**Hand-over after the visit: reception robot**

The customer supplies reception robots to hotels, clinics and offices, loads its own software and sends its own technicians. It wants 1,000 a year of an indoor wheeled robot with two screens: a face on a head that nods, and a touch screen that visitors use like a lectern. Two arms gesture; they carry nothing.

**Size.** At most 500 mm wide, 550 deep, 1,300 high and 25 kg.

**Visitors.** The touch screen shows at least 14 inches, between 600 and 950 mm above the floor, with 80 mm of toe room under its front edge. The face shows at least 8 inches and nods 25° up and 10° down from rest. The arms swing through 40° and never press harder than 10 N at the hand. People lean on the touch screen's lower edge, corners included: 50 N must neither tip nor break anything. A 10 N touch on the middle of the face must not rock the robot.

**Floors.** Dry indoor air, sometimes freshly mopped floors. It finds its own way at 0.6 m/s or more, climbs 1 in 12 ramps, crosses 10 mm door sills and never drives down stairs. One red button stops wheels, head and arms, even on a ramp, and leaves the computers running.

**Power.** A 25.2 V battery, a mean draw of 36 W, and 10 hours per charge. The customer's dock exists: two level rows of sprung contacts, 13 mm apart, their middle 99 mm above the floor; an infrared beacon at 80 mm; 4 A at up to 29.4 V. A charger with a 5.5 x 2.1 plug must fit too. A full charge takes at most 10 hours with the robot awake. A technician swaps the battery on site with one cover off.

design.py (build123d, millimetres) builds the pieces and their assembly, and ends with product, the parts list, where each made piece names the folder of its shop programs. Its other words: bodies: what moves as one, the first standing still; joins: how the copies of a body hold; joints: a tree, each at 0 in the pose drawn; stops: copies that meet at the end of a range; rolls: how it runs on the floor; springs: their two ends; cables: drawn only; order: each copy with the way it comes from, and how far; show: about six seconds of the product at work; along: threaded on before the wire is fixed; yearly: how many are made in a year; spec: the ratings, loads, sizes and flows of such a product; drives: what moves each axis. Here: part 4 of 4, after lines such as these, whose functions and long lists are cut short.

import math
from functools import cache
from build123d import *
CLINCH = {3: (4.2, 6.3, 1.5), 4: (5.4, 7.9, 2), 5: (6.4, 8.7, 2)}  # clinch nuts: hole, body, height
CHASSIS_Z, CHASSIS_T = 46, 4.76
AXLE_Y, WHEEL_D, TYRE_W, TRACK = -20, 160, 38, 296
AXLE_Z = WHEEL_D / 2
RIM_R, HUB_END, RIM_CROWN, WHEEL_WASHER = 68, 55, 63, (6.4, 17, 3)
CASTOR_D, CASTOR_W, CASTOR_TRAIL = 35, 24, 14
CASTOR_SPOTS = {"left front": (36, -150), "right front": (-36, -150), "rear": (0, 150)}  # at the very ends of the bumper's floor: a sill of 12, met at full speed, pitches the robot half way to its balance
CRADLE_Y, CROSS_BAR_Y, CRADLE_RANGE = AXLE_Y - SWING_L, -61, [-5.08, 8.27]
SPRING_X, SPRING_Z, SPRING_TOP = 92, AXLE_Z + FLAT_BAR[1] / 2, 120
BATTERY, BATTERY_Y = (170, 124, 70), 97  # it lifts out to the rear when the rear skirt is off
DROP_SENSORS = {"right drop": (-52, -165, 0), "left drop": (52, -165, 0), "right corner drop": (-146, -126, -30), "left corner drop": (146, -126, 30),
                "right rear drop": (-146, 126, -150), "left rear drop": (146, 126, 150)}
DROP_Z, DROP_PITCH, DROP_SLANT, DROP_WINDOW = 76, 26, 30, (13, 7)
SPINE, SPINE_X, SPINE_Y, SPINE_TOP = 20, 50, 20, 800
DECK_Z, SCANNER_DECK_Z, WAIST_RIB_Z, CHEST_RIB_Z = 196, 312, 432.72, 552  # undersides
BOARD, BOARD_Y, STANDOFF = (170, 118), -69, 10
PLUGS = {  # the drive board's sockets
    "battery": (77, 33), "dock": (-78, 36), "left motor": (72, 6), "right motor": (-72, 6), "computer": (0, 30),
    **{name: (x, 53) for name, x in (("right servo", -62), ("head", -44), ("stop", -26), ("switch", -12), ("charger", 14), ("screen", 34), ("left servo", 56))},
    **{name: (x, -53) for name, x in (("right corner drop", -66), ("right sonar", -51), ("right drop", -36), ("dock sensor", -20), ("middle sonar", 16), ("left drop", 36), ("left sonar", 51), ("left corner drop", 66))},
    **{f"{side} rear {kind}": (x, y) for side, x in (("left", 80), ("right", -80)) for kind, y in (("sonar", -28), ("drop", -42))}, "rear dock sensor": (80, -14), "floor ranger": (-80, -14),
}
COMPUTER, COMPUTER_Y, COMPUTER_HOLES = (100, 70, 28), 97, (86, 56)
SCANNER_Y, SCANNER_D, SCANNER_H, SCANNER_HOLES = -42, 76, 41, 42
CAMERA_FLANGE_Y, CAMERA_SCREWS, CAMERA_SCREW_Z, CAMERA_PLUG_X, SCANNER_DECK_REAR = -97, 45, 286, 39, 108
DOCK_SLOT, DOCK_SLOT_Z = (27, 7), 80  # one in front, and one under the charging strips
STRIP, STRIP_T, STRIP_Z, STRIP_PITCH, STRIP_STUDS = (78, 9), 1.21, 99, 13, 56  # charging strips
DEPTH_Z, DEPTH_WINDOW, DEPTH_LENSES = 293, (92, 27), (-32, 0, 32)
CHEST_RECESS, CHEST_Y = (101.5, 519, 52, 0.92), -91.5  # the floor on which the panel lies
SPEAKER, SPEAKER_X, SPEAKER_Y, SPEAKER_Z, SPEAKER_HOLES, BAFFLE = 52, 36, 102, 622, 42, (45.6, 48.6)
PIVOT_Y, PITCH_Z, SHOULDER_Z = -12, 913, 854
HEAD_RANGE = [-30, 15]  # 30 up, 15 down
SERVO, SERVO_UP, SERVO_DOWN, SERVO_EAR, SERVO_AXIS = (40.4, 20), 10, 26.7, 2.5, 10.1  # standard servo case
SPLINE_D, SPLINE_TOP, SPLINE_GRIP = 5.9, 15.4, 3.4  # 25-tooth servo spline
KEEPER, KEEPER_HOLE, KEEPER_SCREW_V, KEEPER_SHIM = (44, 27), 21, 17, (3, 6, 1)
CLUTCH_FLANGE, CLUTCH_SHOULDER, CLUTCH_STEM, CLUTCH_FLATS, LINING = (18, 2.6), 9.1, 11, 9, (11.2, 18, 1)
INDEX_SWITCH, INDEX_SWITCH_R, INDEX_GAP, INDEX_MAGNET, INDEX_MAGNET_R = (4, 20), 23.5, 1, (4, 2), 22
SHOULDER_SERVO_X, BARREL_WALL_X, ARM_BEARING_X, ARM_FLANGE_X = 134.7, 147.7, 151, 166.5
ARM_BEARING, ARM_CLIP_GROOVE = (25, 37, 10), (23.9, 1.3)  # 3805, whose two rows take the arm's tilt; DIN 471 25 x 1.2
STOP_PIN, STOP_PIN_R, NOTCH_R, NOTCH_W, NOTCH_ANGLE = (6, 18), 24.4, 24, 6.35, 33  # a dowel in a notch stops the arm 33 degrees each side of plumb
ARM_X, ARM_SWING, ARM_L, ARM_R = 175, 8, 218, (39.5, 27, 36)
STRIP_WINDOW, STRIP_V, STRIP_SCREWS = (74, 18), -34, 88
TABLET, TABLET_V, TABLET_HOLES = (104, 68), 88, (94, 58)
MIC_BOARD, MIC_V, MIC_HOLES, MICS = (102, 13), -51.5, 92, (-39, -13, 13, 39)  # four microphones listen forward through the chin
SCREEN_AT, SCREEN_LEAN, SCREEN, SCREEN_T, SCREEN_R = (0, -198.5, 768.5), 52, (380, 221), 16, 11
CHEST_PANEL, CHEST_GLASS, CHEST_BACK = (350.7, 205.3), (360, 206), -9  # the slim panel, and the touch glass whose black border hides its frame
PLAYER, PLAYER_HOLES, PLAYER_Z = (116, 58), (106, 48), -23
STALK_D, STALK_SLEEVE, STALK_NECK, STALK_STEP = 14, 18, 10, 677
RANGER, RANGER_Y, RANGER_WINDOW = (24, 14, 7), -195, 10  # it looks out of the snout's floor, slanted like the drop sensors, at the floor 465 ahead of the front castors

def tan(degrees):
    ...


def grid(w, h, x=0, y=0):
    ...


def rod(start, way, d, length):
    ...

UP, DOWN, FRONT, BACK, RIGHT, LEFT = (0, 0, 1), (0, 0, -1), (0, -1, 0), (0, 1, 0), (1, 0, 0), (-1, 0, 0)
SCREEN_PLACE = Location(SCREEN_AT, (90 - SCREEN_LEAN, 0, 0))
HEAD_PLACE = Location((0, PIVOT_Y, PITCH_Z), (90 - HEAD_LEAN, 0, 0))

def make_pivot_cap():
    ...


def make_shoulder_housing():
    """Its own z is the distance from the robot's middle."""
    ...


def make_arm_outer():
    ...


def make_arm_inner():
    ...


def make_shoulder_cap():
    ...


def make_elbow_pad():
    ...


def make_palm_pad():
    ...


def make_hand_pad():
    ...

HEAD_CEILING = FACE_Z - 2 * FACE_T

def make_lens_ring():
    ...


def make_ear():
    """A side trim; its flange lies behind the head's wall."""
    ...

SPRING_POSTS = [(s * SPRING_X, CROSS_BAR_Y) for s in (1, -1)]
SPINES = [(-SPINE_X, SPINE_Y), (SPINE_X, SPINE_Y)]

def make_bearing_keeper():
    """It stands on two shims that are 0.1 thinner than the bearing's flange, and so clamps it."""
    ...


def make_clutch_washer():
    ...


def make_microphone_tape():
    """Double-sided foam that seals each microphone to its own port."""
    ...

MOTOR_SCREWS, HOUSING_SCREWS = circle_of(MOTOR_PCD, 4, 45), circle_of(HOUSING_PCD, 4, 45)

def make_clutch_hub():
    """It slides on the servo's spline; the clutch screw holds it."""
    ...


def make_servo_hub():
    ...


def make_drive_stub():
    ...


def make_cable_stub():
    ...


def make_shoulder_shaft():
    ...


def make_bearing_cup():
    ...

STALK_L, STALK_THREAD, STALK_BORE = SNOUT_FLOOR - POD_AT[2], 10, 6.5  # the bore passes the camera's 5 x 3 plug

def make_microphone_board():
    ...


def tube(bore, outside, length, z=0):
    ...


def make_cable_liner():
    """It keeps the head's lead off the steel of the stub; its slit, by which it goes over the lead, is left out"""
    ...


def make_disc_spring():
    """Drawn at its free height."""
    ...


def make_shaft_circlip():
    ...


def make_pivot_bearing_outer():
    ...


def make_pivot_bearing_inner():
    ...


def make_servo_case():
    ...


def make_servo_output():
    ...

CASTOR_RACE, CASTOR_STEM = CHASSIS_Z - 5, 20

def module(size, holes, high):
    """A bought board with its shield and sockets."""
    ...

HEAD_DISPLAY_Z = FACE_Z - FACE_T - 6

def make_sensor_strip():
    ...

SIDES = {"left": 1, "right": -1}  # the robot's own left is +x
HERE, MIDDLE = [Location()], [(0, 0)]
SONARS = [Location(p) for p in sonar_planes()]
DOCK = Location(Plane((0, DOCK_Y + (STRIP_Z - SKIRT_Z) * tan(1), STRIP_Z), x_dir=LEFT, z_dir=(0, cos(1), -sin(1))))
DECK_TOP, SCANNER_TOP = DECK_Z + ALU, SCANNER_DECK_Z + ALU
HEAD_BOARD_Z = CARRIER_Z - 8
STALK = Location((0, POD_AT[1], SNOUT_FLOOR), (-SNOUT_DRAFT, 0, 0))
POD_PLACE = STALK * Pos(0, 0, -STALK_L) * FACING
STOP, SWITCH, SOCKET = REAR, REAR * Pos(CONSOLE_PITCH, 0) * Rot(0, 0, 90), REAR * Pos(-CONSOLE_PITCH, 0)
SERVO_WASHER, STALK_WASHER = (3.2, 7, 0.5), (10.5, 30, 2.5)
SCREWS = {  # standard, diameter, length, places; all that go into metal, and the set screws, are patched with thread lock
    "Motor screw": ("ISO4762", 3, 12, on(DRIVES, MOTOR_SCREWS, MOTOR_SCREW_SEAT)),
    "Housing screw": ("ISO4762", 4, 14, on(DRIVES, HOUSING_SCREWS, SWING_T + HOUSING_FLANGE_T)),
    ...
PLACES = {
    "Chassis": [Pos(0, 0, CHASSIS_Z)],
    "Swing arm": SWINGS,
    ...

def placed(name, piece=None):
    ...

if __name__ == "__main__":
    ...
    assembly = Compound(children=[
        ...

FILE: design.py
        *placed("Sensor strip", make_sensor_strip()),  # Sensor strip
        *placed("Lens ring", make_lens_ring()),  # Lens ring
        *placed("Ear", make_ear()),  # Ear
        *placed("Head standoff", tube(3, CLINCH[3][0], 8)),  # Head standoff
        *placed("Tablet board", module(TABLET, grid(*TABLET_HOLES), 6)),  # Tablet board
        *placed("Microphone tape", make_microphone_tape()),  # Microphone tape
        *placed("Microphone board", make_microphone_board()),  # Microphone board
        *placed("Servo case", make_servo_case()),  # Servo case
        *placed("Servo washer", tube(*SERVO_WASHER)),  # Servo washer
        *placed("Servo output", make_servo_output()),  # Servo output
        *placed("Pivot bearing outer ring", make_pivot_bearing_outer()),  # Pivot bearing outer ring
        *placed("Pivot bearing inner ring", make_pivot_bearing_inner()),  # Pivot bearing inner ring
        *placed("Keeper shim", tube(*KEEPER_SHIM)),  # Keeper shim
        *placed("Bearing keeper", make_bearing_keeper()),  # Bearing keeper
        *placed("Servo hub", make_servo_hub()),  # Servo hub
        *placed("Clutch hub", make_clutch_hub()),  # Clutch hub
        *placed("Clutch lining", tube(*LINING)),  # Clutch lining
        *placed("Clutch washer", make_clutch_washer()),  # Clutch washer
        *placed("Disc spring", make_disc_spring()),  # Disc spring
        *placed("Clutch cap washer", tube(*WHEEL_WASHER)),  # Clutch cap washer
        *placed("Drive stub", make_drive_stub()),  # Drive stub
        *placed("Cable stub", make_cable_stub()),  # Cable stub
        *placed("Cable liner", make_cable_liner()),  # Cable liner
        *placed("Pivot cap", make_pivot_cap()),  # Pivot cap
        *placed("Shoulder housing", make_shoulder_housing()),  # Shoulder housing
        *placed("Bearing cup", make_bearing_cup()),  # Bearing cup
        *placed("Stop pin", rod((0, 0, 0), UP, *STOP_PIN)),  # Stop pin
        *placed("Index switch", rod((0, 0, 0), DOWN, *INDEX_SWITCH)),  # Index switch
        *placed("Index magnet", rod((0, 0, 0), UP, *INDEX_MAGNET)),  # Index magnet
        *placed("Arm bearing outer ring", tube(29.3, *ARM_BEARING[1:])),  # Arm bearing outer ring
        *placed("Arm bearing inner ring", tube(ARM_BEARING[0], 28.8, ARM_BEARING[2])),  # Arm bearing inner ring
        *placed("Shaft circlip", make_shaft_circlip()),  # Shaft circlip
        *placed("Shoulder shaft", make_shoulder_shaft()),  # Shoulder shaft
        *placed("Arm outer shell", make_arm_outer()),  # Arm outer shell
        *placed("Hand pad", make_hand_pad()),  # Hand pad
        *placed("Arm inner shell", make_arm_inner()),  # Arm inner shell
        *placed("Elbow pad", make_elbow_pad()),  # Elbow pad
        *placed("Palm pad", make_palm_pad()),  # Palm pad
        *placed("Shoulder cap", make_shoulder_cap()),  # Shoulder cap
        *placed("Motor screw"),  # Motor screw
        *placed("Housing screw"),  # Housing screw
        *placed("Wheel screw"),  # Wheel screw
        *placed("Bar screw"),  # Bar screw
        *placed("Block screw"),  # Block screw
        *placed("Spine screw"),  # Spine screw
        *placed("Post screw"),  # Post screw
        *placed("Spring screw"),  # Spring screw
        *placed("Drop sensor screw"),  # Drop sensor screw
        *placed("Tray screw"),  # Tray screw
        *placed("Bumper screw"),  # Bumper screw
        *placed("Tab screw"),  # Tab screw
        *placed("Drive board screw"),  # Drive board screw
        *placed("Computer screw"),  # Computer screw
        *placed("Scanner screw"),  # Scanner screw
        *placed("Depth camera screw"),  # Depth camera screw
        *placed("Skirt screw"),  # Skirt screw
        *placed("Waist screw"),  # Waist screw
        *placed("Yoke screw"),  # Yoke screw
        *placed("Shell screw"),  # Shell screw
        *placed("Panel screw"),  # Panel screw
        *placed("Speaker screw"),  # Speaker screw
        *placed("Stub screw"),  # Stub screw
        *placed("Limit screw"),  # Limit screw
        *placed("Clutch screw"),  # Clutch screw
        *placed("Hub screw"),  # Hub screw
        *placed("Keeper screw"),  # Keeper screw
        *placed("Head servo screw"),  # Head servo screw
        *placed("Servo bracket screw"),  # Servo bracket screw
        *placed("Head board screw"),  # Head board screw
        *placed("Carrier screw"),  # Carrier screw
        *placed("Head screw"),  # Head screw
        *placed("Camera screw"),  # Camera screw
        *placed("Strip screw"),  # Strip screw
        *placed("Shoulder servo screw"),  # Shoulder servo screw
        *placed("Shoulder screw"),  # Shoulder screw
        *placed("Arm flange screw"),  # Arm flange screw
        *placed("Arm screw"),  # Arm screw
        *placed("Player screw"),  # Player screw
        *placed("Screen screw"),  # Screen screw
        *placed("VESA screw"),  # VESA screw
        *placed("Bracket screw"),  # Bracket screw
        *placed("Pod screw"),  # Pod screw
        *placed("Pod camera screw"),  # Pod camera screw
    ])


# ---- the product
def copies(name, *numbers):
    return [f"{name}-{n}" for n in numbers or range(1, len(PLACES[name]) + 1)]


def share(names, k, parts=2):
    """The k-th share of each piece's copies: those of one side."""
    return [f"{name}-{k * len(PLACES[name]) // parts + n + 1}" for name in names for n in range(len(PLACES[name]) // parts)]


def xyz(point):
    return [round(v, 4) for v in Vector(point)]


def spot(place, *point):
    return xyz((place * Pos(*point)).position)


def axis_of(copy):
    name, _, number = copy.rpartition("-")
    return Plane(PLACES[name][int(number) - 1]).z_dir


def put(what, way=None, travel=60):
    """Steps that bring copies in along way; without one each comes along its own axis, and -1 turns that round."""
    what = [what] if isinstance(what, str) else what
    ways = [xyz(axis_of(c) * (way or 1) if way in (None, -1) else way) for c in what]
    return [{"put": [c for c, w in zip(what, ways) if w == one], "from": one, "travel": travel} for k, one in enumerate(ways) if one not in ways[:k]]


def group(name, first, *steps):
    return [{"group": name, "steps": [{"put": [first]}, *[s for step in steps for s in step]]}]


def made(material, finish, **more):
    return {"material": material, "finish": finish, **more}


def bought(name, material, finish, grams, **more):
    return {"bought": name, "material": material, "finish": finish, "grams": grams, **more}


def thread(d, start, end, male=False, pitch=None):
    return {"male": male, "d": d, "pitch": pitch or {3: 0.5, 4: 0.7, 5: 0.8, 6: 1, 8: 1.25}[d], "from": xyz(start), "to": xyz(end)}


def tapped(points, d, depth, z=0):
    return [thread(d, (x, y, z), (x, y, z + depth)) for x, y in points]


WHITE, BLACK, GLOSS = "#f4f4f6 plastic", "#1c1c1e plastic", "#0e0e10 plastic"
SHEET, PLATE = made("steel DC01", "zinc steel"), made("aluminium 5052-H32", "aluminium")
MADE = {
    "Chassis": made("steel DC01", "black paint"),
    **dict.fromkeys(["Electronics deck", "Scanner deck", "Waist rib", "Chest rib", "Top rib", "Head carrier", "Battery tray"], PLATE),
    **dict.fromkeys(["Neck bracket", "Screen bracket", "Servo bracket", "Bearing keeper", "Clutch washer"], SHEET),
    **dict.fromkeys(["Swing arm", "Cross bar", "Pivot block", "Spring post", "Bearing housing", "Post", "Bearing cup", "Shoulder shaft"], made("aluminium 6061-T6", "aluminium")),
    **dict.fromkeys(["Axle", "Clutch hub", "Servo hub", "Drive stub", "Cable stub"], made("stainless steel 303", "steel")),
    "Spine": made("aluminium 6063-T6", "aluminium"),
    "Pod stalk": made("aluminium 6061-T6", "black paint", threads=[thread(STALK_NECK, (0, 0, 2), (0, 0, STALK_THREAD), True, 1)]),
    "Cradle spring": made("spring steel", "steel"),
    "Charging strip": made("brass C260", "nickel"),
    **dict.fromkeys(["Battery pad", "Display pad", "Microphone tape"], made("foam", "dark grey foam")),
    "Wheel rim": made("PA6-GF30", BLACK),
    "Tyre": made("rubber", "black rubber"),  # 55 Shore A
    **dict.fromkeys(["Sonar sleeve", "Pivot cap"], made("TPE", "#262628 plastic")),
    "Scanner band": made("PC", GLOSS),  # black to the eye, clear to the scanner's infrared
    **dict.fromkeys(["Skirt front", "Skirt rear", "Waist", "Torso shell left", "Torso shell right", "Rear cover", "Shoulder housing", "Arm outer shell", "Arm inner shell", "Head frame", "Head rear shell"], made("ABS", WHITE)),
    **dict.fromkeys(["Bumper", "Charging block", "Chest panel", "Yoke", "Shoulder cap", "Elbow pad", "Hand pad", "Palm pad", "Ear", "Pod front", "Pod rear"], made("ABS", BLACK)),
    **dict.fromkeys(["Depth bezel", "Chest rim", "Face bezel", "Lens ring"], made("ABS", GLOSS)),
    **dict.fromkeys(["Screen bezel", "Screen back"], made("PC-ABS", GLOSS)),
    **dict.fromkeys(["Drive board", "Microphone board"], made("FR4", "green")),
}
MOTOR = "planetary gear motor 36 mm, 24 V 1 A, 50:1, 110 rpm, 1.5 N m, with spring-applied brake 0.06 N m and encoder"
CASTOR = "swivel castor 35 x 24 polyurethane, stem M8 x 20, 25 kg"
SERVO_NAME = "hobby servo standard 65 g, digital, 270 deg, 3.2 N m, 7.4 V"
STOP_NAME = "emergency stop button 22 mm, 40 mm head, one-piece body, twist release, 2 NC"
BOUGHT = {
    "Wheel motor": bought(MOTOR, "steel", "grey zinc steel", 440, threads=tapped(MOTOR_SCREWS, 3, -7)),
    "Wheel motor shaft": bought(MOTOR, "steel C45", "steel", 11),
    **dict.fromkeys(["Wheel bearing outer ring", "Wheel bearing inner ring"], {"bought": "BEARING 6902"}),
    "Circlip": bought("bore circlip DIN 472 28 x 1.2", "spring steel", "blackened steel", 1.8, flexible=True),
    "Set screw": {"bought": "ISO4026 M4x5"},
    **dict.fromkeys(["Wheel washer", "Clutch cap washer"], bought("heavy washer DIN 6340 M6", "steel", "blackened steel", 4.6)),
    "Castor stem": bought(CASTOR, "steel", "blackened steel", 34, threads=[thread(8, (0, 0, CHASSIS_Z), (0, 0, CHASSIS_Z + CASTOR_STEM), True)]),
    "Castor fork": bought(CASTOR, "steel", "blackened steel", 48),
    "Castor wheel": bought(CASTOR, "polyurethane", "black rubber", 26),
    "Castor nut": {"bought": "ISO7040 M8", "finish": "blackened steel"},
    "Pivot bush": bought("flanged plain bush 8 x 10 x 10, flange 15, plastic", "filled pa6 with solid lubricant", "dark grey plastic", 0.55),
    "Pivot screw": bought("shoulder screw 8 x 16, M6, ISO 7379, 12.9", "steel", "blackened steel", 14, threads=[thread(6, (0, 0, 0), (0, 0, -11), True)]),
    "Bump washer": bought("rubber washer 8 x 14 x 3", "rubber", "black rubber", 0.4),
    "Drop sensor": bought("infrared drop sensor, beam slanted 30 deg, 5 V 20 mA", "ABS", "black plastic", 5),
    "Floor ranger": bought("time-of-flight floor ranger 2 m, beam slanted 30 deg, 5 V 25 mA", "ABS", "black plastic", 4),
    "Battery": bought("lithium-ion battery pack 25.2 V 20 Ah, 28 cells 21700, with protection board, SMBus gauge and thermistor", "cells in PVC", "#2a5fb0 plastic", 2200),
    "Battery strap": bought("hook-and-loop cinch strap 25 x 600", "fabric", "black fabric", 12, flexible=True),
    "Tray standoff": {"bought": "STANDOFF M4x20"},
    "Sonar": bought("ultrasonic ranger 40 kHz, two 16 mm transducers, 5 V 15 mA", "aluminium and FR4", "#3a3d40 paint", 9),
    "Dock sensor": bought("infrared docking receiver 5 V 5 mA", "PC", GLOSS, 3),
    "Strip stud": {"bought": "STUD M3x12"},
    "Strip nut": {"bought": "ISO4032 M3"},
    "Board standoff": {"bought": f"STANDOFF M3x{STANDOFF}"},
    "Head standoff": {"bought": "STANDOFF M3x8"},
    **{f"Clinch nut M{d}": {"bought": f"CLINCH M{d}"} for d in CLINCH},
    "Navigation computer": bought("fanless navigation computer with inertial sensor, 4G and Wi-Fi, 12 V 6 W", "aluminium", "dark grey paint", 260, threads=tapped(grid(*COMPUTER_HOLES), 3, 7)),
    "Laser scanner": bought("laser scanner 360 deg, 12 m, 5 V 2 W", "PC", "black plastic", 190, threads=tapped(grid(SCANNER_HOLES, SCANNER_HOLES), 3, 6)),
    "Depth camera": bought("depth camera 90 x 25 x 25, USB 5 V 2 W", "aluminium and glass", "#30343c paint", 72, threads=tapped([(s * CAMERA_SCREWS / 2, CAMERA_SCREW_Z - DEPTH_Z) for s in (-1, 1)], 3, 5)),
    "Antenna": bought("self-adhesive 4G and Wi-Fi antenna 60 x 16", "polyimide", "black plastic", 3),
    "Trunk clamp": bought("self-adhesive flat cable clamp 64 wide, foam lined", "PA6", "grey plastic", 6),
    "Stalk washer": bought("large washer ISO 7093 M10", "steel", "zinc steel", 12),
    "Stalk nut": {"bought": "ISO4035 M10x1"},
    "Pod camera": bought("three-lens camera module, USB 5 V 0.5 W", "FR4 and glass", "#3a3d44 paint", 14),
    "Chest display": bought("15.6 inch touch display, slim panel with bonded glass, 12 V 6 W", "glass", "#0b3cc4 paint", 880),
    "Screen insert": {"bought": "INSERT M4x8"},
    "Player board": bought("media player board with audio amplifier, 12 V 2.5 W", "FR4", "#1d5c36 paint", 60),
    "Speaker": bought("2 inch voice speaker, square frame, 4 ohm, 5 W", "steel and ferrite", "dark grey paint", 106),
    "Stop button body": bought(STOP_NAME, "PA6", "yellow plastic", 24, threads=[thread(22, (0, 0, -13), (0, 0, -0.5), True, 1.5)]),
    "Stop button head": bought(STOP_NAME, "PA6", "red plastic", 14),
    "Stop button nut": bought("panel nut M22 x 1.5", "PA6", "grey plastic", 4, threads=[thread(22, (0, 0, 0), (0, 0, 6), pitch=1.5)]),
    "Power switch": {"bought": "SWITCH rocker", "finish": "black plastic"},
    "Charge socket": {"bought": "JACK 5.5x2.1"},
    "Socket nut": {"bought": "ISO4035 M8x1"},
    "Face display": bought("10.1 inch touch display, panel with bonded glass, 12 V 2.5 W", "glass", "#2f86f0 paint", 290),
    "Sensor strip": bought("face-sensing camera strip, USB 5 V 0.5 W", "FR4 and glass", "#2c2f34 paint", 16),
    "Top camera": bought("wide-angle HD camera module, USB 5 V 0.6 W", "FR4 and glass", "#2c2f34 paint", 10),
    "Tablet board": bought("tablet main board, 12 V 3 W", "FR4", "#1d5c36 paint", 65),
    "Servo case": bought(SERVO_NAME, "PA6-GF30", "black plastic", 63.8),
    "Servo output": bought(SERVO_NAME, "brass", "brass", 1.2, threads=tapped(MIDDLE, 3, -4.8, SPLINE_TOP)),
    "Servo washer": {"bought": "ISO7089 M3"},
    "Clutch lining": bought("friction washer 11.2 x 18 x 1, moulded lining", "bakelite", "brown plastic", 0.3),
    "Disc spring": bought("disc spring to order, 22.5 x 11.2 x 0.5, free height 1.15, 194 N at 0.7", "spring steel", "blackened steel", 1.2, flexible=True),
    "Keeper shim": bought("shim ring 3 x 6 x 1, steel, DIN 988", "steel", "steel", 0.17),
    "Index switch": bought("Hall switch, barrel 4 x 20, 4.5 to 24 V, 5 mA, open collector", "brass", "nickel", 2),
    "Index magnet": {"bought": "MAGNET 4x2"},
    "Cable liner": bought("slit cable bush 12.5 x 11 x 28.5, nylon", "PA6", "black plastic", 0.9),
    "Stop pin": {"bought": "ISO2338 6x18"},
    **{f"Arm bearing {ring} ring": bought("double-row angular contact ball bearing 3805-2RS 25 x 37 x 10", "bearing steel", "steel", grams) for ring, grams in (("outer", 23), ("inner", 11))},
    "Shaft circlip": bought("shaft circlip DIN 471 25 x 1.2", "spring steel", "blackened steel", 1.9, flexible=True),
    **{f"Pivot bearing {ring} ring": bought("flanged ball bearing F6802ZZ 15 x 24 x 5", "bearing steel", "steel", grams) for ring, grams in (("outer", 5.8), ("inner", 2.4))},
    **{name: {"bought": f"{standard} {'' if standard == 'TAPPING' else 'M'}{d}x{length}"} for name, (standard, d, length, _) in SCREWS.items()},
}

ARM_PARTS = ["Shoulder shaft", "Index magnet", "Arm bearing inner ring", "Shaft circlip", "Arm outer shell", "Arm inner shell", "Shoulder cap", "Elbow pad", "Hand pad", "Palm pad", "Arm flange screw", "Arm screw"]
CLUTCH_PARTS = ["Clutch hub", "Clutch lining", "Clutch washer", "Disc spring", "Clutch cap washer", "Clutch screw"]
CRADLE_PARTS = ["Cross bar", "Swing arm", "Pivot bush", "Bar screw", "Wheel motor", "Motor screw", "Bearing housing", "Housing screw", "Wheel bearing outer ring", "Circlip"]
WHEEL_PARTS = ["Wheel motor shaft", "Axle", "Set screw", "Wheel bearing inner ring", "Wheel rim", "Tyre", "Wheel washer", "Wheel screw"]
HEAD_PARTS = ["Head frame", "Head rear shell", "Face bezel", "Face display", "Sensor strip", "Top camera", "Lens ring", "Ear", "Head carrier", "Servo bracket", "Head standoff", "Tablet board", "Microphone tape", "Microphone board",
              "Bearing keeper", "Keeper shim", "Keeper screw", "Head servo screw", "Servo bracket screw", "Head board screw", "Carrier screw", "Head screw", "Camera screw", "Strip screw"]
BODIES = {
    "frame": ["Chassis-1"],
    "cradle": share(CRADLE_PARTS, 0, 1),
    **{f"{side} wheel": share(WHEEL_PARTS, k) for k, side in enumerate(SIDES)},
    **{f"{end} castor {part}": [f"Castor {part}-{k + 1}"] for k, end in enumerate(CASTOR_SPOTS) for part in ("fork", "wheel")},
    "head": [*share(HEAD_PARTS, 0, 1), "Servo case-1", *copies("Servo washer", 1, 2, 3, 4), *copies("Pivot bearing outer ring"), *copies("Display pad", 3, 4), *copies("Clinch nut M3")[4:]],
    **{f"{side} arm": [*share(ARM_PARTS + CLUTCH_PARTS, k), f"Servo output-{k + 2}"] for k, side in enumerate(SIDES)},
    "stop button": ["Stop button head-1"],
}


def pairs(firsts, seconds, how):
    """Joins between copies, one to one or all to one."""
    seconds = [seconds] * len(firsts) if isinstance(seconds, str) else seconds
    return [[a, b, how] for a, b in zip(firsts, seconds)]


JOINS = [
    *pairs(copies("Wheel bearing inner ring"), copies("Axle", 1, 1, 2, 2), "press"),
    *pairs(copies("Tyre"), copies("Wheel rim"), "glue"),
    *pairs(copies("Pivot bush"), copies("Swing arm"), "press"),
    *pairs(copies("Bump washer"), copies("Spring post"), "glue"),
    *pairs(copies("Sonar sleeve"), "Bumper-1", "press"),
    *pairs(copies("Sonar"), copies("Sonar sleeve"), "press"),
    *pairs(copies("Dock sensor"), "Bumper-1", "glue"),
    *[["Battery strap-1", other, "tie"] for other in ("Battery-1", "Battery tray-1")],

    # studs, standoffs and nuts are clinched: the sheet flows into their undercut, which is left out
    *pairs(copies("Strip stud"), copies("Charging strip", 1, 2, 1, 2), "press"),
    *pairs(copies("Board standoff"), "Electronics deck-1", "press"),
    *pairs(copies("Tray standoff"), "Battery tray-1", "press"),
    *pairs(copies("Head standoff"), "Head carrier-1", "press"),
    *pairs(copies("Clinch nut M3"), ["Waist rib-1"] * 4 + ["Head carrier-1"] * 6, "press"),
    *pairs(copies("Clinch nut M4"), ["Chest rib-1", "Top rib-1"] * 4 + ["Electronics deck-1"] * 2 + ["Scanner deck-1"] * 2, "press"),
    *pairs(copies("Clinch nut M5"), ["Screen bracket-1"] * 4 + [f"{name}-1" for name in ("Neck bracket", "Electronics deck", "Scanner deck", "Waist rib", "Chest rib") for _ in SPINES], "press"),
    *pairs(copies("Screen insert"), "Screen back-1", "press"),  # knurled, and melted in
    *pairs(copies("Pivot bearing outer ring"), "Head carrier-1", "press"),
    *pairs(copies("Arm bearing outer ring"), copies("Bearing cup"), "press"),
    *pairs(copies("Arm bearing inner ring"), copies("Shoulder shaft"), "press"),
    *pairs(copies("Stop pin"), copies("Bearing cup"), "press"),
    *pairs(copies("Index switch") + copies("Index magnet"), copies("Bearing cup") + copies("Shoulder shaft"), "glue"),
    ["Cable liner-1", "Cable stub-1", "press"],
    *pairs(copies("Pivot cap"), "Yoke-1", "press"),
    *pairs(["Face bezel-1", "Lens ring-1", *copies("Ear")], "Head frame-1", "glue"),
    *pairs(copies("Elbow pad") + copies("Palm pad"), copies("Arm inner shell") * 2, "glue"),
    ["Depth bezel-1", "Skirt front-1", "glue"],
    ["Scanner band-1", "Waist-1", "glue"],
    ["Pod stalk-1", "Pod front-1", "glue"],
    # these sit on double-sided tape and peel off; cap and hand pad hide the arm's screws
    *pairs(copies("Shoulder cap") + copies("Hand pad"), copies("Arm outer shell") * 2, "glue"),
    *pairs(copies("Antenna") + copies("Floor ranger"), "Chest panel-1", "glue"),
    *pairs(copies("Trunk clamp"), ["Scanner deck-1", "Chest rib-1"], "glue"),
    *pairs(copies("Display pad"), ["Screen back-1", "Screen back-1", "Head carrier-1", "Head carrier-1"], "glue"),
    *pairs(copies("Battery pad"), "Battery tray-1", "glue"),
    *pairs(["Head frame-1", "Microphone board-1"], "Microphone tape-1", "glue"),
    ["Face display-1", "Face bezel-1", "glue"],
    ["Chest display-1", "Screen bezel-1", "glue"],
    ["Power switch-1", "Rear cover-1", "snap"],
]


def hinge(name, carrier, moves, point, axis=RIGHT, **more):
    return {"name": name, "type": "hinge", "on": carrier, "moves": moves, "at": xyz(point), "axis": xyz(axis), **more}


JOINTS = [
    hinge("cradle", "frame", "cradle", (0, CRADLE_Y, AXLE_Z), range=CRADLE_RANGE, lifted=True),  # it drops to its stop when the robot is lifted
    *[hinge(f"{side} wheel", "cradle", f"{side} wheel", (s * TRACK / 2, AXLE_Y, AXLE_Z)) for side, s in SIDES.items()],
    *[joint for end, (x, y) in CASTOR_SPOTS.items() for joint in (
        hinge(f"{end} castor swivel", "frame", f"{end} castor fork", (x, y, CASTOR_RACE), UP),
        hinge(f"{end} castor roll", f"{end} castor fork", f"{end} castor wheel", (x, y + CASTOR_TRAIL, CASTOR_D / 2)))],
    hinge("head pitch", "frame", "head", (0, PIVOT_Y, PITCH_Z), range=HEAD_RANGE),  # with the drives cut it sinks on to the limit screws
    *[hinge(f"{side} shoulder", "frame", f"{side} arm", (s * ARM_BEARING_X, PIVOT_Y, SHOULDER_Z), range=[ARM_SWING - 15, ARM_SWING + 30]) for side, s in SIDES.items()],  # 15 forward of plumb, 30 back
    {"name": "stop button", "type": "slide", "on": "frame", "moves": "stop button", "at": spot(STOP, 0, 0, 20), "axis": xyz(FRONT), "range": [0, 5], "holds_by": ["Stop button head-1", "Stop button body-1"]},  # it latches, and a twist frees it
]


def drive_unit(k):
    """The bearings are pressed on the bare axle and slide into the housing; the motor meets no press force."""
    one, out = lambda *names: share(names, k), axis_of(f"Axle-{k + 1}")
    rings = [[f"Wheel bearing {ring} ring-{2 * k + n}" for ring in ("outer", "inner")] for n in (1, 2)]
    return [*group(f"axle {k + 1}", *one("Axle"), put(rings[0]), put(rings[1])),
            *group(f"cartridge {k + 1}", *one("Bearing housing"), put(f"@axle {k + 1}", out), put(one("Circlip"))),
            *group(f"drive {k + 1}", *one("Swing arm"), put(one("Pivot bush")), put(one("Wheel motor", "Wheel motor shaft"), -1), put(one("Motor screw")), put(f"@cartridge {k + 1}", out),
                   put(one("Housing screw")), put(one("Set screw"))),
            *put(f"@drive {k + 1}", out, 140), *put(one("Bar screw")), *put(one("Pivot block"), FRONT), *put(one("Pivot screw")),
            *group(f"wheel {k + 1}", *one("Wheel rim"), put(one("Tyre"))), *put(f"@wheel {k + 1}", out), *put(one("Wheel washer")), *put(one("Wheel screw"))]


def shoulder_unit(k):
    one, out = lambda *names: share(names, k), axis_of(f"Shoulder housing-{k + 1}")
    (output, *ears), (hub, inner, outer, *stack) = share(["Servo output", "Servo washer"], k + 1, 3), one(*CLUTCH_PARTS)
    return [*group(f"shaft {k + 1}", *one("Shoulder shaft"), put(one("Index magnet"), -1)),
            *group(f"hub {k + 1}", *one("Bearing cup"), put(one("Stop pin")), put(one("Arm bearing outer ring", "Arm bearing inner ring"), -1), put(f"@shaft {k + 1}", out), put(one("Shaft circlip"), -1),
                   put(one("Index switch"), -1), put(inner, -1), put(hub, -1), *[put(part, out) for part in (outer, *stack)]),
            *group(f"shoulder {k + 1}", *one("Shoulder housing"), put(f"@hub {k + 1}", out), put([f"Servo case-{k + 2}", output], -1), put(ears), put(one("Shoulder servo screw"))),
            *put(f"@shoulder {k + 1}", out, 120), *put(one("Shoulder screw"), travel=120),
            *group(f"inner arm {k + 1}", *one("Arm inner shell"), put(one("Elbow pad")), put(one("Palm pad"))),
            *put(f"@inner arm {k + 1}", out), *put(one("Arm flange screw")), *put(one("Arm outer shell")), *put(one("Arm screw")), *put(one("Shoulder cap", "Hand pad"))]


def tab_nuts(level):
    return put(copies("Clinch nut M5", 2 * level + 5, 2 * level + 6), travel=20)


def on_spine(name, level, height):
    """A deck comes down the spine, and two screws through the spine's cross holes set its height."""
    return [*put(name, UP, height), *put(copies("Tab screw", 2 * level - 1, 2 * level), travel=220)]


LOOK, GLASS = Plane(HEAD_PLACE).z_dir, Plane(SCREEN_PLACE).z_dir
ORDER = [
    {"put": ["Chassis-1"]},
    *[step for n in (1, 2, 3) for step in put([f"Castor {part}-{n}" for part in ("stem", "fork", "wheel")], DOWN)], *put(copies("Castor nut")),
    *group("strip 1", "Charging strip-1", put(copies("Strip stud", 1, 3), -1)), *group("strip 2", "Charging strip-2", put(copies("Strip stud", 2, 4), -1)),
    *group("bumper", "Bumper-1", put(copies("Drop sensor"), travel=80), put(copies("Drop sensor screw"), travel=80), put(copies("Sonar sleeve")), put(copies("Sonar"), -1), put(copies("Dock sensor")), put("Charging block-1"), put("@strip 1", axis_of("Charging block-1")), put("@strip 2", axis_of("Charging block-1")), put(copies("Strip nut"))),
    *put("@bumper", UP, 150), *put(copies("Bumper screw"), travel=100),
    *group("cradle", "Cross bar-1", drive_unit(0), drive_unit(1)), *put("@cradle", UP, 150), *put(copies("Block screw")),
    *[step for n in (1, 2) for step in (*group(f"post {n}", f"Spring post-{n}", put(f"Bump washer-{n}", DOWN)), *put(f"Cradle spring-{n}"), *put(f"@post {n}", UP, 100))], *put(copies("Spring screw")),
    *group("tray", "Battery tray-1", put(copies("Tray standoff"), -1), put(copies("Battery pad"))), *put("@tray", UP, 150), *put(copies("Tray screw")),
    *put(copies("Spine"), UP, 150), *put(copies("Spine screw", 1, 2)), *put(copies("Post"), UP, 150), *put(copies("Post screw", 1, 2, 3, 4)),
    *group("electronics", "Electronics deck-1", tab_nuts(1), put(copies("Clinch nut M4", 9, 10), travel=20), put(copies("Board standoff"), -1), put("Drive board-1"), put(copies("Drive board screw")), put("Navigation computer-1"), put(copies("Computer screw"))),
    *on_spine("@electronics", 1, 640), *put(copies("Post screw", 5, 6, 7, 8)),
    *group("sensors", "Scanner deck-1", tab_nuts(2), put(copies("Clinch nut M4", 11, 12), travel=20), put("Trunk clamp-1", BACK, 20), put("Laser scanner-1"), put(copies("Scanner screw")), put("Depth camera-1"), put(copies("Depth camera screw"), travel=220)),
    *on_spine("@sensors", 2, 540),
    *group("waist rib", "Waist rib-1", tab_nuts(3), put(copies("Clinch nut M3", 1, 2, 3, 4))), *on_spine("@waist rib", 3, 400),
    *group("waist", "Waist-1", put("Scanner band-1", DOWN)), *put("@waist", UP, 480), *put(copies("Waist screw")),
    *group("chest rib", "Chest rib-1", tab_nuts(4), put(copies("Clinch nut M4", 1, 3, 5, 7), travel=20), put("Trunk clamp-2", BACK, 20)), *on_spine("@chest rib", 4, 290),
    *group("top rib", "Top rib-1", put(copies("Clinch nut M4", 2, 4, 6, 8), travel=20)), *put("@top rib", UP),
    *group("neck", "Neck bracket-1", put(copies("Clinch nut M5", 5, 6))), *put("@neck", UP), *put(copies("Spine screw", 3, 4), travel=150),
    *put("Yoke-1", UP, 150), *put(copies("Yoke screw")),
    *put("Torso shell left-1", RIGHT, 160), *put("Torso shell right-1", LEFT, 160), *put(copies("Shell screw", 1, 2, 3, 4)),
    *group("chest panel", "Chest panel-1", put(copies("Antenna")), put("Pod stalk-1", -1), put("Stalk washer-1", travel=30), put("Stalk nut-1", travel=30), put("Floor ranger-1", travel=30)),
    *put("Chest rim-1", FRONT, 80), *put("@chest panel", FRONT, 80), *put(copies("Panel screw"), travel=220),
    *group("pod", "Pod front-1", put("Pod camera-1", -1), put(copies("Pod camera screw"))), *put("@pod", axis_of("Pod front-1")), *put("Pod rear-1", travel=20), *put(copies("Pod screw"), travel=45),
    *group("screen bracket", "Screen bracket-1", put(copies("Clinch nut M5", 1, 2, 3, 4), travel=20)),
    *group("screen back", "Screen back-1", put(copies("Screen insert")), put("Player board-1"), put(copies("Player screw")), put(copies("Display pad", 1, 2))),
    *group("screen", "Screen bezel-1", put("Chest display-1", -1), put("@screen back", -GLASS), put(copies("Screen screw")), put("@screen bracket", -GLASS), put(copies("VESA screw"), travel=180)),
    *put("@screen", FRONT, 260), *put(copies("Bracket screw"), travel=120),
    *group("carrier", "Head carrier-1", put(copies("Clinch nut M3")[4:]), put(copies("Head standoff"), -1), *[put([f"Pivot bearing {ring} ring-{n}" for ring in ("outer", "inner")]) for n in (1, 2)],
           put(copies("Keeper shim")), put("Bearing keeper-1"), put(copies("Keeper screw")), put("Servo hub-1", -1),
           put("Servo bracket-1", -LOOK), put(copies("Servo bracket screw")), put(["Servo case-1", "Servo output-1"], -1), put(copies("Servo washer", 1, 2, 3, 4)), put(copies("Head servo screw")),
           put("Tablet board-1"), put(copies("Head board screw")), put(copies("Display pad", 3, 4))),
    *group("face", "Face bezel-1", put("Sensor strip-1", -1), put(copies("Strip screw"))),
    *group("head", "Head frame-1", put("@face", LOOK), put("Face display-1", -1), put("Microphone tape-1"), put("Microphone board-1"), put("Lens ring-1"), put("Top camera-1", -1), put(copies("Camera screw")),
           put("@carrier", -LOOK), put(copies("Carrier screw")), put(copies("Ear"), -LOOK)),
    # the head goes in open and without its lead; once it hangs on its stubs, the lead's plug is passed from the yoke through the cable stub to the tablet board, and then the head is shut
    *put("@head", UP, 150), *put(["Drive stub-1", "Cable stub-1"], travel=100), *put(copies("Stub screw"), travel=100), *put("Hub screw-1", travel=100), *put(copies("Limit screw"), travel=100),
    *put("Cable liner-1"), {"put": ["Head rear shell-1"], "path": [xyz(-22 * LOOK), xyz(320 * Plane(HEAD_PLACE).y_dir)]}, *put(copies("Head screw")), *put(copies("Pivot cap")),
    *shoulder_unit(0), *shoulder_unit(1),
    *group("rear cover", "Rear cover-1", put(copies("Speaker")), put(copies("Speaker screw")), put(["Stop button body-1", "Stop button head-1"]), put("Stop button nut-1"), put("Power switch-1"), put("Charge socket-1"), put("Socket nut-1")),
    *put("@rear cover", BACK, 100), *put(copies("Shell screw", 5, 6, 7, 8)),
    {"put": ["Battery-1"], "path": [[0, 0, 50], [0, 170, 0]]}, {"put": ["Battery strap-1"], "in_place": "tied"},
    *group("skirt", "Skirt front-1", put("Depth bezel-1", BACK)), *put("@skirt", FRONT, 300), *put(copies("Skirt screw"), travel=320),
    *put("Skirt rear-1", BACK, 220), *put(copies("Shell screw", 9, 10, 11, 12), travel=100),
]


def cable(d, *corners, carried=0, by="head", finish="black rubber"):
    """A cable in straight runs, bent to 3.3 diameters at each corner; a moving body may carry so many of the first corners."""
    corners = [Vector(c) for c in corners]
    ways = [(b - a).normalized() for a, b in zip(corners, corners[1:])]
    stations = [(0, corners[0], ways[0])]
    for k, (before, after) in enumerate(zip(ways, ways[1:]), 1):
        reach = 3.3 * d * tan(before.get_angle(after) / 2)
        stations += [(k, corners[k] - before * reach, before), (k, corners[k] + after * reach, after)]
    stations.append((len(ways), corners[-1], ways[-1]))
    return {"d": d, "finish": finish, "through": [[by if k < carried else "frame", xyz(point), xyz(way)] for k, point, way in stations]}


def within(place, *points):
    return [spot(place, *point) for point in points]


PLUG_Z = DECK_Z + STANDOFF + 7  # where the leads enter the drive board's sockets
TRUNK = {"right index": -30.5, "right servo": -27, "head": -21.5, "stop": -14.5, "switch": -7, "floor ranger": 4.5, "charger": 10, "screen": 18, "left servo": 27, "left index": 30.5}  # side by side between the uprights


def plug(name, z):
    """Over a socket of the drive board, and down into it."""
    x, y = PLUGS[name]
    return [(x, BOARD_Y + y, z), (x, BOARD_Y + y, PLUG_Z)]


def trunk(name, z):
    return [(TRUNK[name], SPINE_Y, z), (TRUNK[name], SPINE_Y, 265), *plug(name, 265)]


def riser(name, z):
    """Up in front of the electronics deck."""
    return [(PLUGS[name][0], -142, z), (PLUGS[name][0], -142, 230), *plug(name, 230)]


def slot(name, x, y, z, top=238):
    """Up through one of the two slots of the electronics deck, on the side of the socket."""
    x = math.copysign(x, PLUGS[name][0])
    return [(x, y, z), (x, y, top), *plug(name, top)]


def computer(x, z):
    """Down behind the uprights, and into the computer's front."""
    return [(x, 42, z), (x, 42, DECK_TOP + 12), (x, COMPUTER_Y - COMPUTER[1] / 2, DECK_TOP + 12)]


def player(x, y):
    """Out through the back of the screen and the snout."""
    start, corner = within(SCREEN_PLACE, (x, y, PLAYER_Z), (x, y, -56))
    return [start, corner, (x, -70, corner[2])]


# Rails. Pack: lithium-ion, 25.2 V, 20 Ah, to the drive board's 10 A fuse; its eight-way plug also carries gauge and thermistor.
# Charging: dock strips and charge socket bring 4 A, ending at 29.4 V, through diodes and a 5 A fuse; the controller senses each, and a bleeder keeps an open one dead.
# Main, 25.2 V: behind the relay that the power switch closes. Every thin lead has a resettable fuse of its own on the board.
# 12 V, 2.5 A: step-down from main, for computer and chest screen (1.5 A fuse each) and head (1.1 A), which take 25.6 W with their sensors. It stays on on the dock.
# Budget: 31 W standing, with converters, relays and 5 V, and 5 W more in the mean for wheels, brakes, servos and speech; 90% of the 504 Wh last 12.6 hours.
# On the dock the waking robot takes 1.2 A, and the 2.8 A that are left fill the pack in 8.3 hours with the taper.
# Drives, 25.2 V, 6 A peak: behind a soft-start transistor and the stop relay. Each hangs on one of the stop button's two closed contacts,
# and the controller arms and tests both; the computers stay on. The dropped relay lays the rail on 4.7 ohm, which empties it at once.
# 7.4 V, 5 A: step-down from the drives' rail, for the three servos (2 A fuse each). 5 V, 1 A: step-down for the controller, encoders and base sensors.
# Wheel motors: one DRV8871 each, 1 A rated and 1.8 A peak; motor, brake and encoder share an eight-core cable, with a loop for the cradle's travel.
# Brakes: their coils hang on the drives' rail, and a transistor each frees them for a run. At rest, at the stop button and without power their springs hold
# 3 N m a wheel; a ramp of 1 in 12 asks 0.6.
# Shoulder servos and their index switches: three-core leads to one plug a side. Head servo: 7.4 V and its pulse come with the head cable, through the hollow stub.
# Five sonars, six drop sensors, the floor ranger and two dock receivers: the controller's inputs. Scanner, depth camera, antennas: the computer.
# Stairs: the controller itself brakes when the floor ranger, 465 ahead of the front castors, finds no floor. From 0.7 m/s it takes 190 on a dry floor and 290 on a wet one (friction 0.3).
# It keeps to 0.25 m/s where its inertial sensor finds a ramp, and stops there in 210 on a wet floor. The drop sensors guard turns and the first 465 of a new heading, taken at 0.25 m/s: 50 of their 73.
# It takes a sill that the depth camera sees at 0.15 m/s, and backs at that speed: the front receiver finds the dock, the rear one steers it in, and the strips' voltage stops it.
# Face display, both head cameras, microphones: the tablet board. Chest display, pod camera, speakers: the player board. There is no fan.
# Each cable is drawn as its sheath, with both poles and its signals inside, and without its plugs and their spare length
CABLES = [
    cable(5.5, (72, BATTERY_Y - BATTERY[1] / 2, 112), (72, 16, 112), (72, 16, 156), *slot("battery", 95.5, -2.5, 168, 246), finish="red rubber"),
    *[cable(2.5, *within(DOCK, (STRIP_STUDS / 2, s * STRIP_PITCH / 2, -7.8), (STRIP_STUDS / 2, s * STRIP_PITCH / 2, -18)), (6 * s - 34, 168, 151 + 3 * s), (-97, 120, 151 + 3 * s), *[(x, y + 2 * s, z) for x, y, z in slot("dock", 97, -10, 151 + 3 * s, 236 - 2 * s)], finish=colour)
      for s, colour in ((1, "red rubber"), (-1, "black rubber"))],
    *[cable(4, (s * 10.5, AXLE_Y, AXLE_Z + 22), (s * 10.5, AXLE_Y, 150), (s * 55, -36, 134), *slot(f"{side} motor", 96, -36, 150, 242), carried=2, by="cradle") for side, s in SIDES.items()],
    *[cable(3, *within(place, (0, 0, -17.6), (0, 0, -30)), *riser(f"{side} sonar", 130)) for side, place in zip(("right", "middle", "left"), SONARS)],
    *[cable(3, *within(place, (0, 0, -17.6), (0, 0, -30)), (s * 102, 110, 168), *slot(f"{side} rear sonar", 102, -56, 168, 234)) for side, s, place in zip(("right", "left"), (-1, 1), SONARS[3:])],
    *[cable(3, (x, y, DROP_Z + 11), (x, y, 120), *riser(name, 156)) for name, (x, y, _) in DROP_SENSORS.items() if y < 0],
    *[cable(3, (x, y, DROP_Z + 11), (x, y, 150), (math.copysign(102, x), 104, 160), *slot(name, 102, -64, 160, 230)) for name, (x, y, _) in DROP_SENSORS.items() if y > 0],
    cable(3, (-6, -172, DOCK_SLOT_Z), (-6, -155, DOCK_SLOT_Z), *riser("dock sensor", DOCK_SLOT_Z)),
    cable(3, (DOCK_SLOT[0] / 2, 173, DOCK_SLOT_Z), (50, 168, DOCK_SLOT_Z), (50, 168, 149), (96, 120, 149), *slot("rear dock sensor", 96, -48, 149)),
    cable(4, *computer(0, 240)[::-1], *plug("computer", 240)),
    cable(3.5, (0, SCANNER_Y + SCANNER_D / 2, 326), (0, 42, 326), (0, 42, 285), *computer(12, 255)),
    cable(3.5, (CAMERA_PLUG_X, CAMERA_FLANGE_Y, DEPTH_Z), (CAMERA_PLUG_X, -70, DEPTH_Z), (74, -20, 280), (74, 42, 265), *computer(38, 250)),
    *[cable(1.4, (s * 50, CHEST_Y + 1, SPEAKER_Z), (s * 50, -70, SPEAKER_Z), (s * 34, -10, 600), (s * 34, 34, 600), *computer(s * 26, 580), finish="grey rubber") for s in (-1, 1)],
    cable(3.5, spot(STOP, 0, 0, -42), spot(STOP, 0, 0, -58), *trunk("stop", 700), finish="yellow rubber"),
    *[cable(3.5, spot(place, 0, 0, -end), spot(place, 0, 0, -42), (TRUNK[name], 46, 680), *trunk(name, 650)) for name, place, end in (("switch", SWITCH, 17), ("charger", SOCKET, 13))],
    cable(4.5, *player(0, 5.5), *trunk("screen", 715)),
    *[cable(3, *player(s * 6.5, 1), (s * 35, -40, 690), (s * 35, -20, SPEAKER_Z), (s * 35, SPEAKER_Y - 33, SPEAKER_Z)) for s in (-1, 1)],
    cable(3, spot(POD_PLACE, 0, 7.3, 0), spot(STALK, 0, 0, 24), spot(SCREEN_PLACE, 0, -3, PLAYER_Z)),
    cable(1, *within(SCREEN_PLACE, (0, PLAYER[1] / 2, PLAYER_Z + 1), (0, 34, PLAYER_Z + 1), (0, 34, CHEST_BACK)), finish="white plastic"),
    *[cable(3, (s * 111, PIVOT_Y + SERVO_AXIS - SERVO[0], SHOULDER_Z), (s * 111, -54, SHOULDER_Z), (s * 111, -54, 700), (TRUNK[f"{side} servo"], -12, 680), *trunk(f"{side} servo", 650))
      for side, s in SIDES.items()],
    *[cable(2, spot(place, 0, 0, -INDEX_SWITCH[1]), (s * 114, PIVOT_Y, SHOULDER_Z - INDEX_SWITCH_R), (s * 114, PIVOT_Y, 812), (s * 114, -50, 812), (s * 114, -50, 696), (TRUNK[f"{side} index"] + s * 3, -12, 674), (TRUNK[f"{side} index"], SPINE_Y, 642),
            (TRUNK[f"{side} index"], SPINE_Y, 272), (TRUNK[f"{side} index"], 2, 272), *[(x + s * 4, y, z) for x, y, z in plug(f"{side} servo", 272)]) for (side, s), place in zip(SIDES.items(), PLACES["Index switch"])],
    cable(3, *within(PLACES["Floor ranger"][0], (RANGER[0] / 2, 0, 3.5), (24, 0, 3.5)), (24, -88, 709), (TRUNK["floor ranger"], -60, 690), (TRUNK["floor ranger"], SPINE_Y, 670), (TRUNK["floor ranger"], SPINE_Y, 278),
          (TRUNK["floor ranger"], -24, 278), *plug("floor ranger", 272)),
    cable(4.5, *within(HEAD_PLACE, (-46, 76, HEAD_BOARD_Z - 7.6), (-46, 76, -7), (-46, 36, -7), (-54, 0, 0)), (-117.2, PIVOT_Y, PITCH_Z), (-115, 26, 872), (-116, 30, 790), (-116, 44, 750), (TRUNK["head"], 46, 665), *trunk("head", 635), carried=4),
    cable(3, *within(HEAD_PLACE, (46, SERVO[0] - SERVO_AXIS, -3), (46, 76, -3), (46, 76, HEAD_BOARD_Z - 7.6)), carried=4),
    cable(3, *within(HEAD_PLACE, (0, STRIP_V, HEAD_DISPLAY_Z - 1.6), (0, STRIP_V, 14), (0, TABLET_V - TABLET[1] / 2, 15)), carried=4),
    cable(3, *within(HEAD_PLACE, (0, 205, 18.4), (0, 205, -2), (0, 104, -2), (0, 104, HEAD_BOARD_Z - 5.6)), carried=4),
    cable(1, *within(HEAD_PLACE, (-20, 26, HEAD_DISPLAY_Z), (-20, 26, 15), (-20, TABLET_V - TABLET[1] / 2, 15)), carried=4, finish="white plastic"),
    cable(3, *within(HEAD_PLACE, (12, 26, HEAD_DISPLAY_Z), (12, 26, 15), (12, TABLET_V - TABLET[1] / 2, 15)), carried=4),  # backlight and touch
    cable(2.5, *within(HEAD_PLACE, (0, MIC_V, HEAD_CEILING - 7), (0, MIC_V, 9), (-8, -20, 9), (-8, TABLET_V - TABLET[1] / 2, 15)), carried=4),
]

product = {
    "name": "Dual-screen reception robot",
    "yearly": 1000,
    "pieces": {**{name: {"folder": name.lower().replace(" ", "_"), **facts} for name, facts in MADE.items()}, **BOUGHT},
    "bodies": BODIES,
    "joins": JOINS,
    "joints": JOINTS,
    "stops": [{"joint": "cradle", "at": CRADLE_RANGE[0], "between": ["Swing arm-1", "Chassis-1"]}, {"joint": "cradle", "at": CRADLE_RANGE[1], "between": ["Cross bar-1", "Bump washer-1"]},
              {"joint": "stop button", "at": 5, "between": ["Stop button head-1", "Stop button body-1"]}],
    "springs": [{"copy": f"Cradle spring-{n}", "from": ["cradle", [x, y, SPRING_Z]], "to": ["frame", [x, y, SPRING_TOP]]} for n, (x, y) in enumerate(SPRING_POSTS, 1)],
    "drives": [
        *[{"joint": f"{side} wheel", "by": share(["Wheel motor", "Wheel motor shaft"], k), "rated": 1.5, "peak": 2.7, "speed": 500, "brake": True} for k, side in enumerate(SIDES)],  # 0.7 m/s; the driver limits the current to 1.8 A
        *[{"joint": joint, "by": [f"Servo case-{k + 1}", f"Servo output-{k + 1}"], "rated": min(1.05, peak), "peak": peak, "speed": speed}  # an arm's clutch sets its peak
          for k, (joint, peak, speed) in enumerate((("head pitch", 3.2, 60), ("left shoulder", 1, 45), ("right shoulder", 1, 45)))],
    ],
    "rolls": {"along": xyz(FRONT), "wheels": [["left wheel", "Tyre-1"], ["right wheel", "Tyre-2"], *[[f"{end} castor roll", f"Castor wheel-{k}"] for k, end in enumerate(CASTOR_SPOTS, 1)]]},
    "cables": CABLES,
    "order": ORDER,
    "show": [
        {"move": {"roll": 450, "left shoulder": 30, "right shoulder": -6}, "seconds": 1.5},
        {"move": {"head pitch": -26, "left shoulder": -6, "right shoulder": 34}, "seconds": 1.2},
        {"light": True, "move": {"head pitch": 14, "left shoulder": 34, "right shoulder": -6}, "seconds": 1.2},
        {"move": {"head pitch": -10, "left shoulder": 0, "right shoulder": 0}, "seconds": 1},
        {"move": {"roll": 0, "head pitch": 0}, "seconds": 1.5},
    ],
    "spec": {"size": [400, 480, 1150], "grams": 17000, "volts": 25.2, "watts": 36, "run_hours": 10,  # the mean draw, with both screens at full brightness
             "loads": [{"on": "Screen bezel-1", "newtons": 50, "way": xyz(-GLASS), "at": spot(SCREEN_PLACE, 0, -SCREEN[1] / 2 + 8, 0)}]},
}
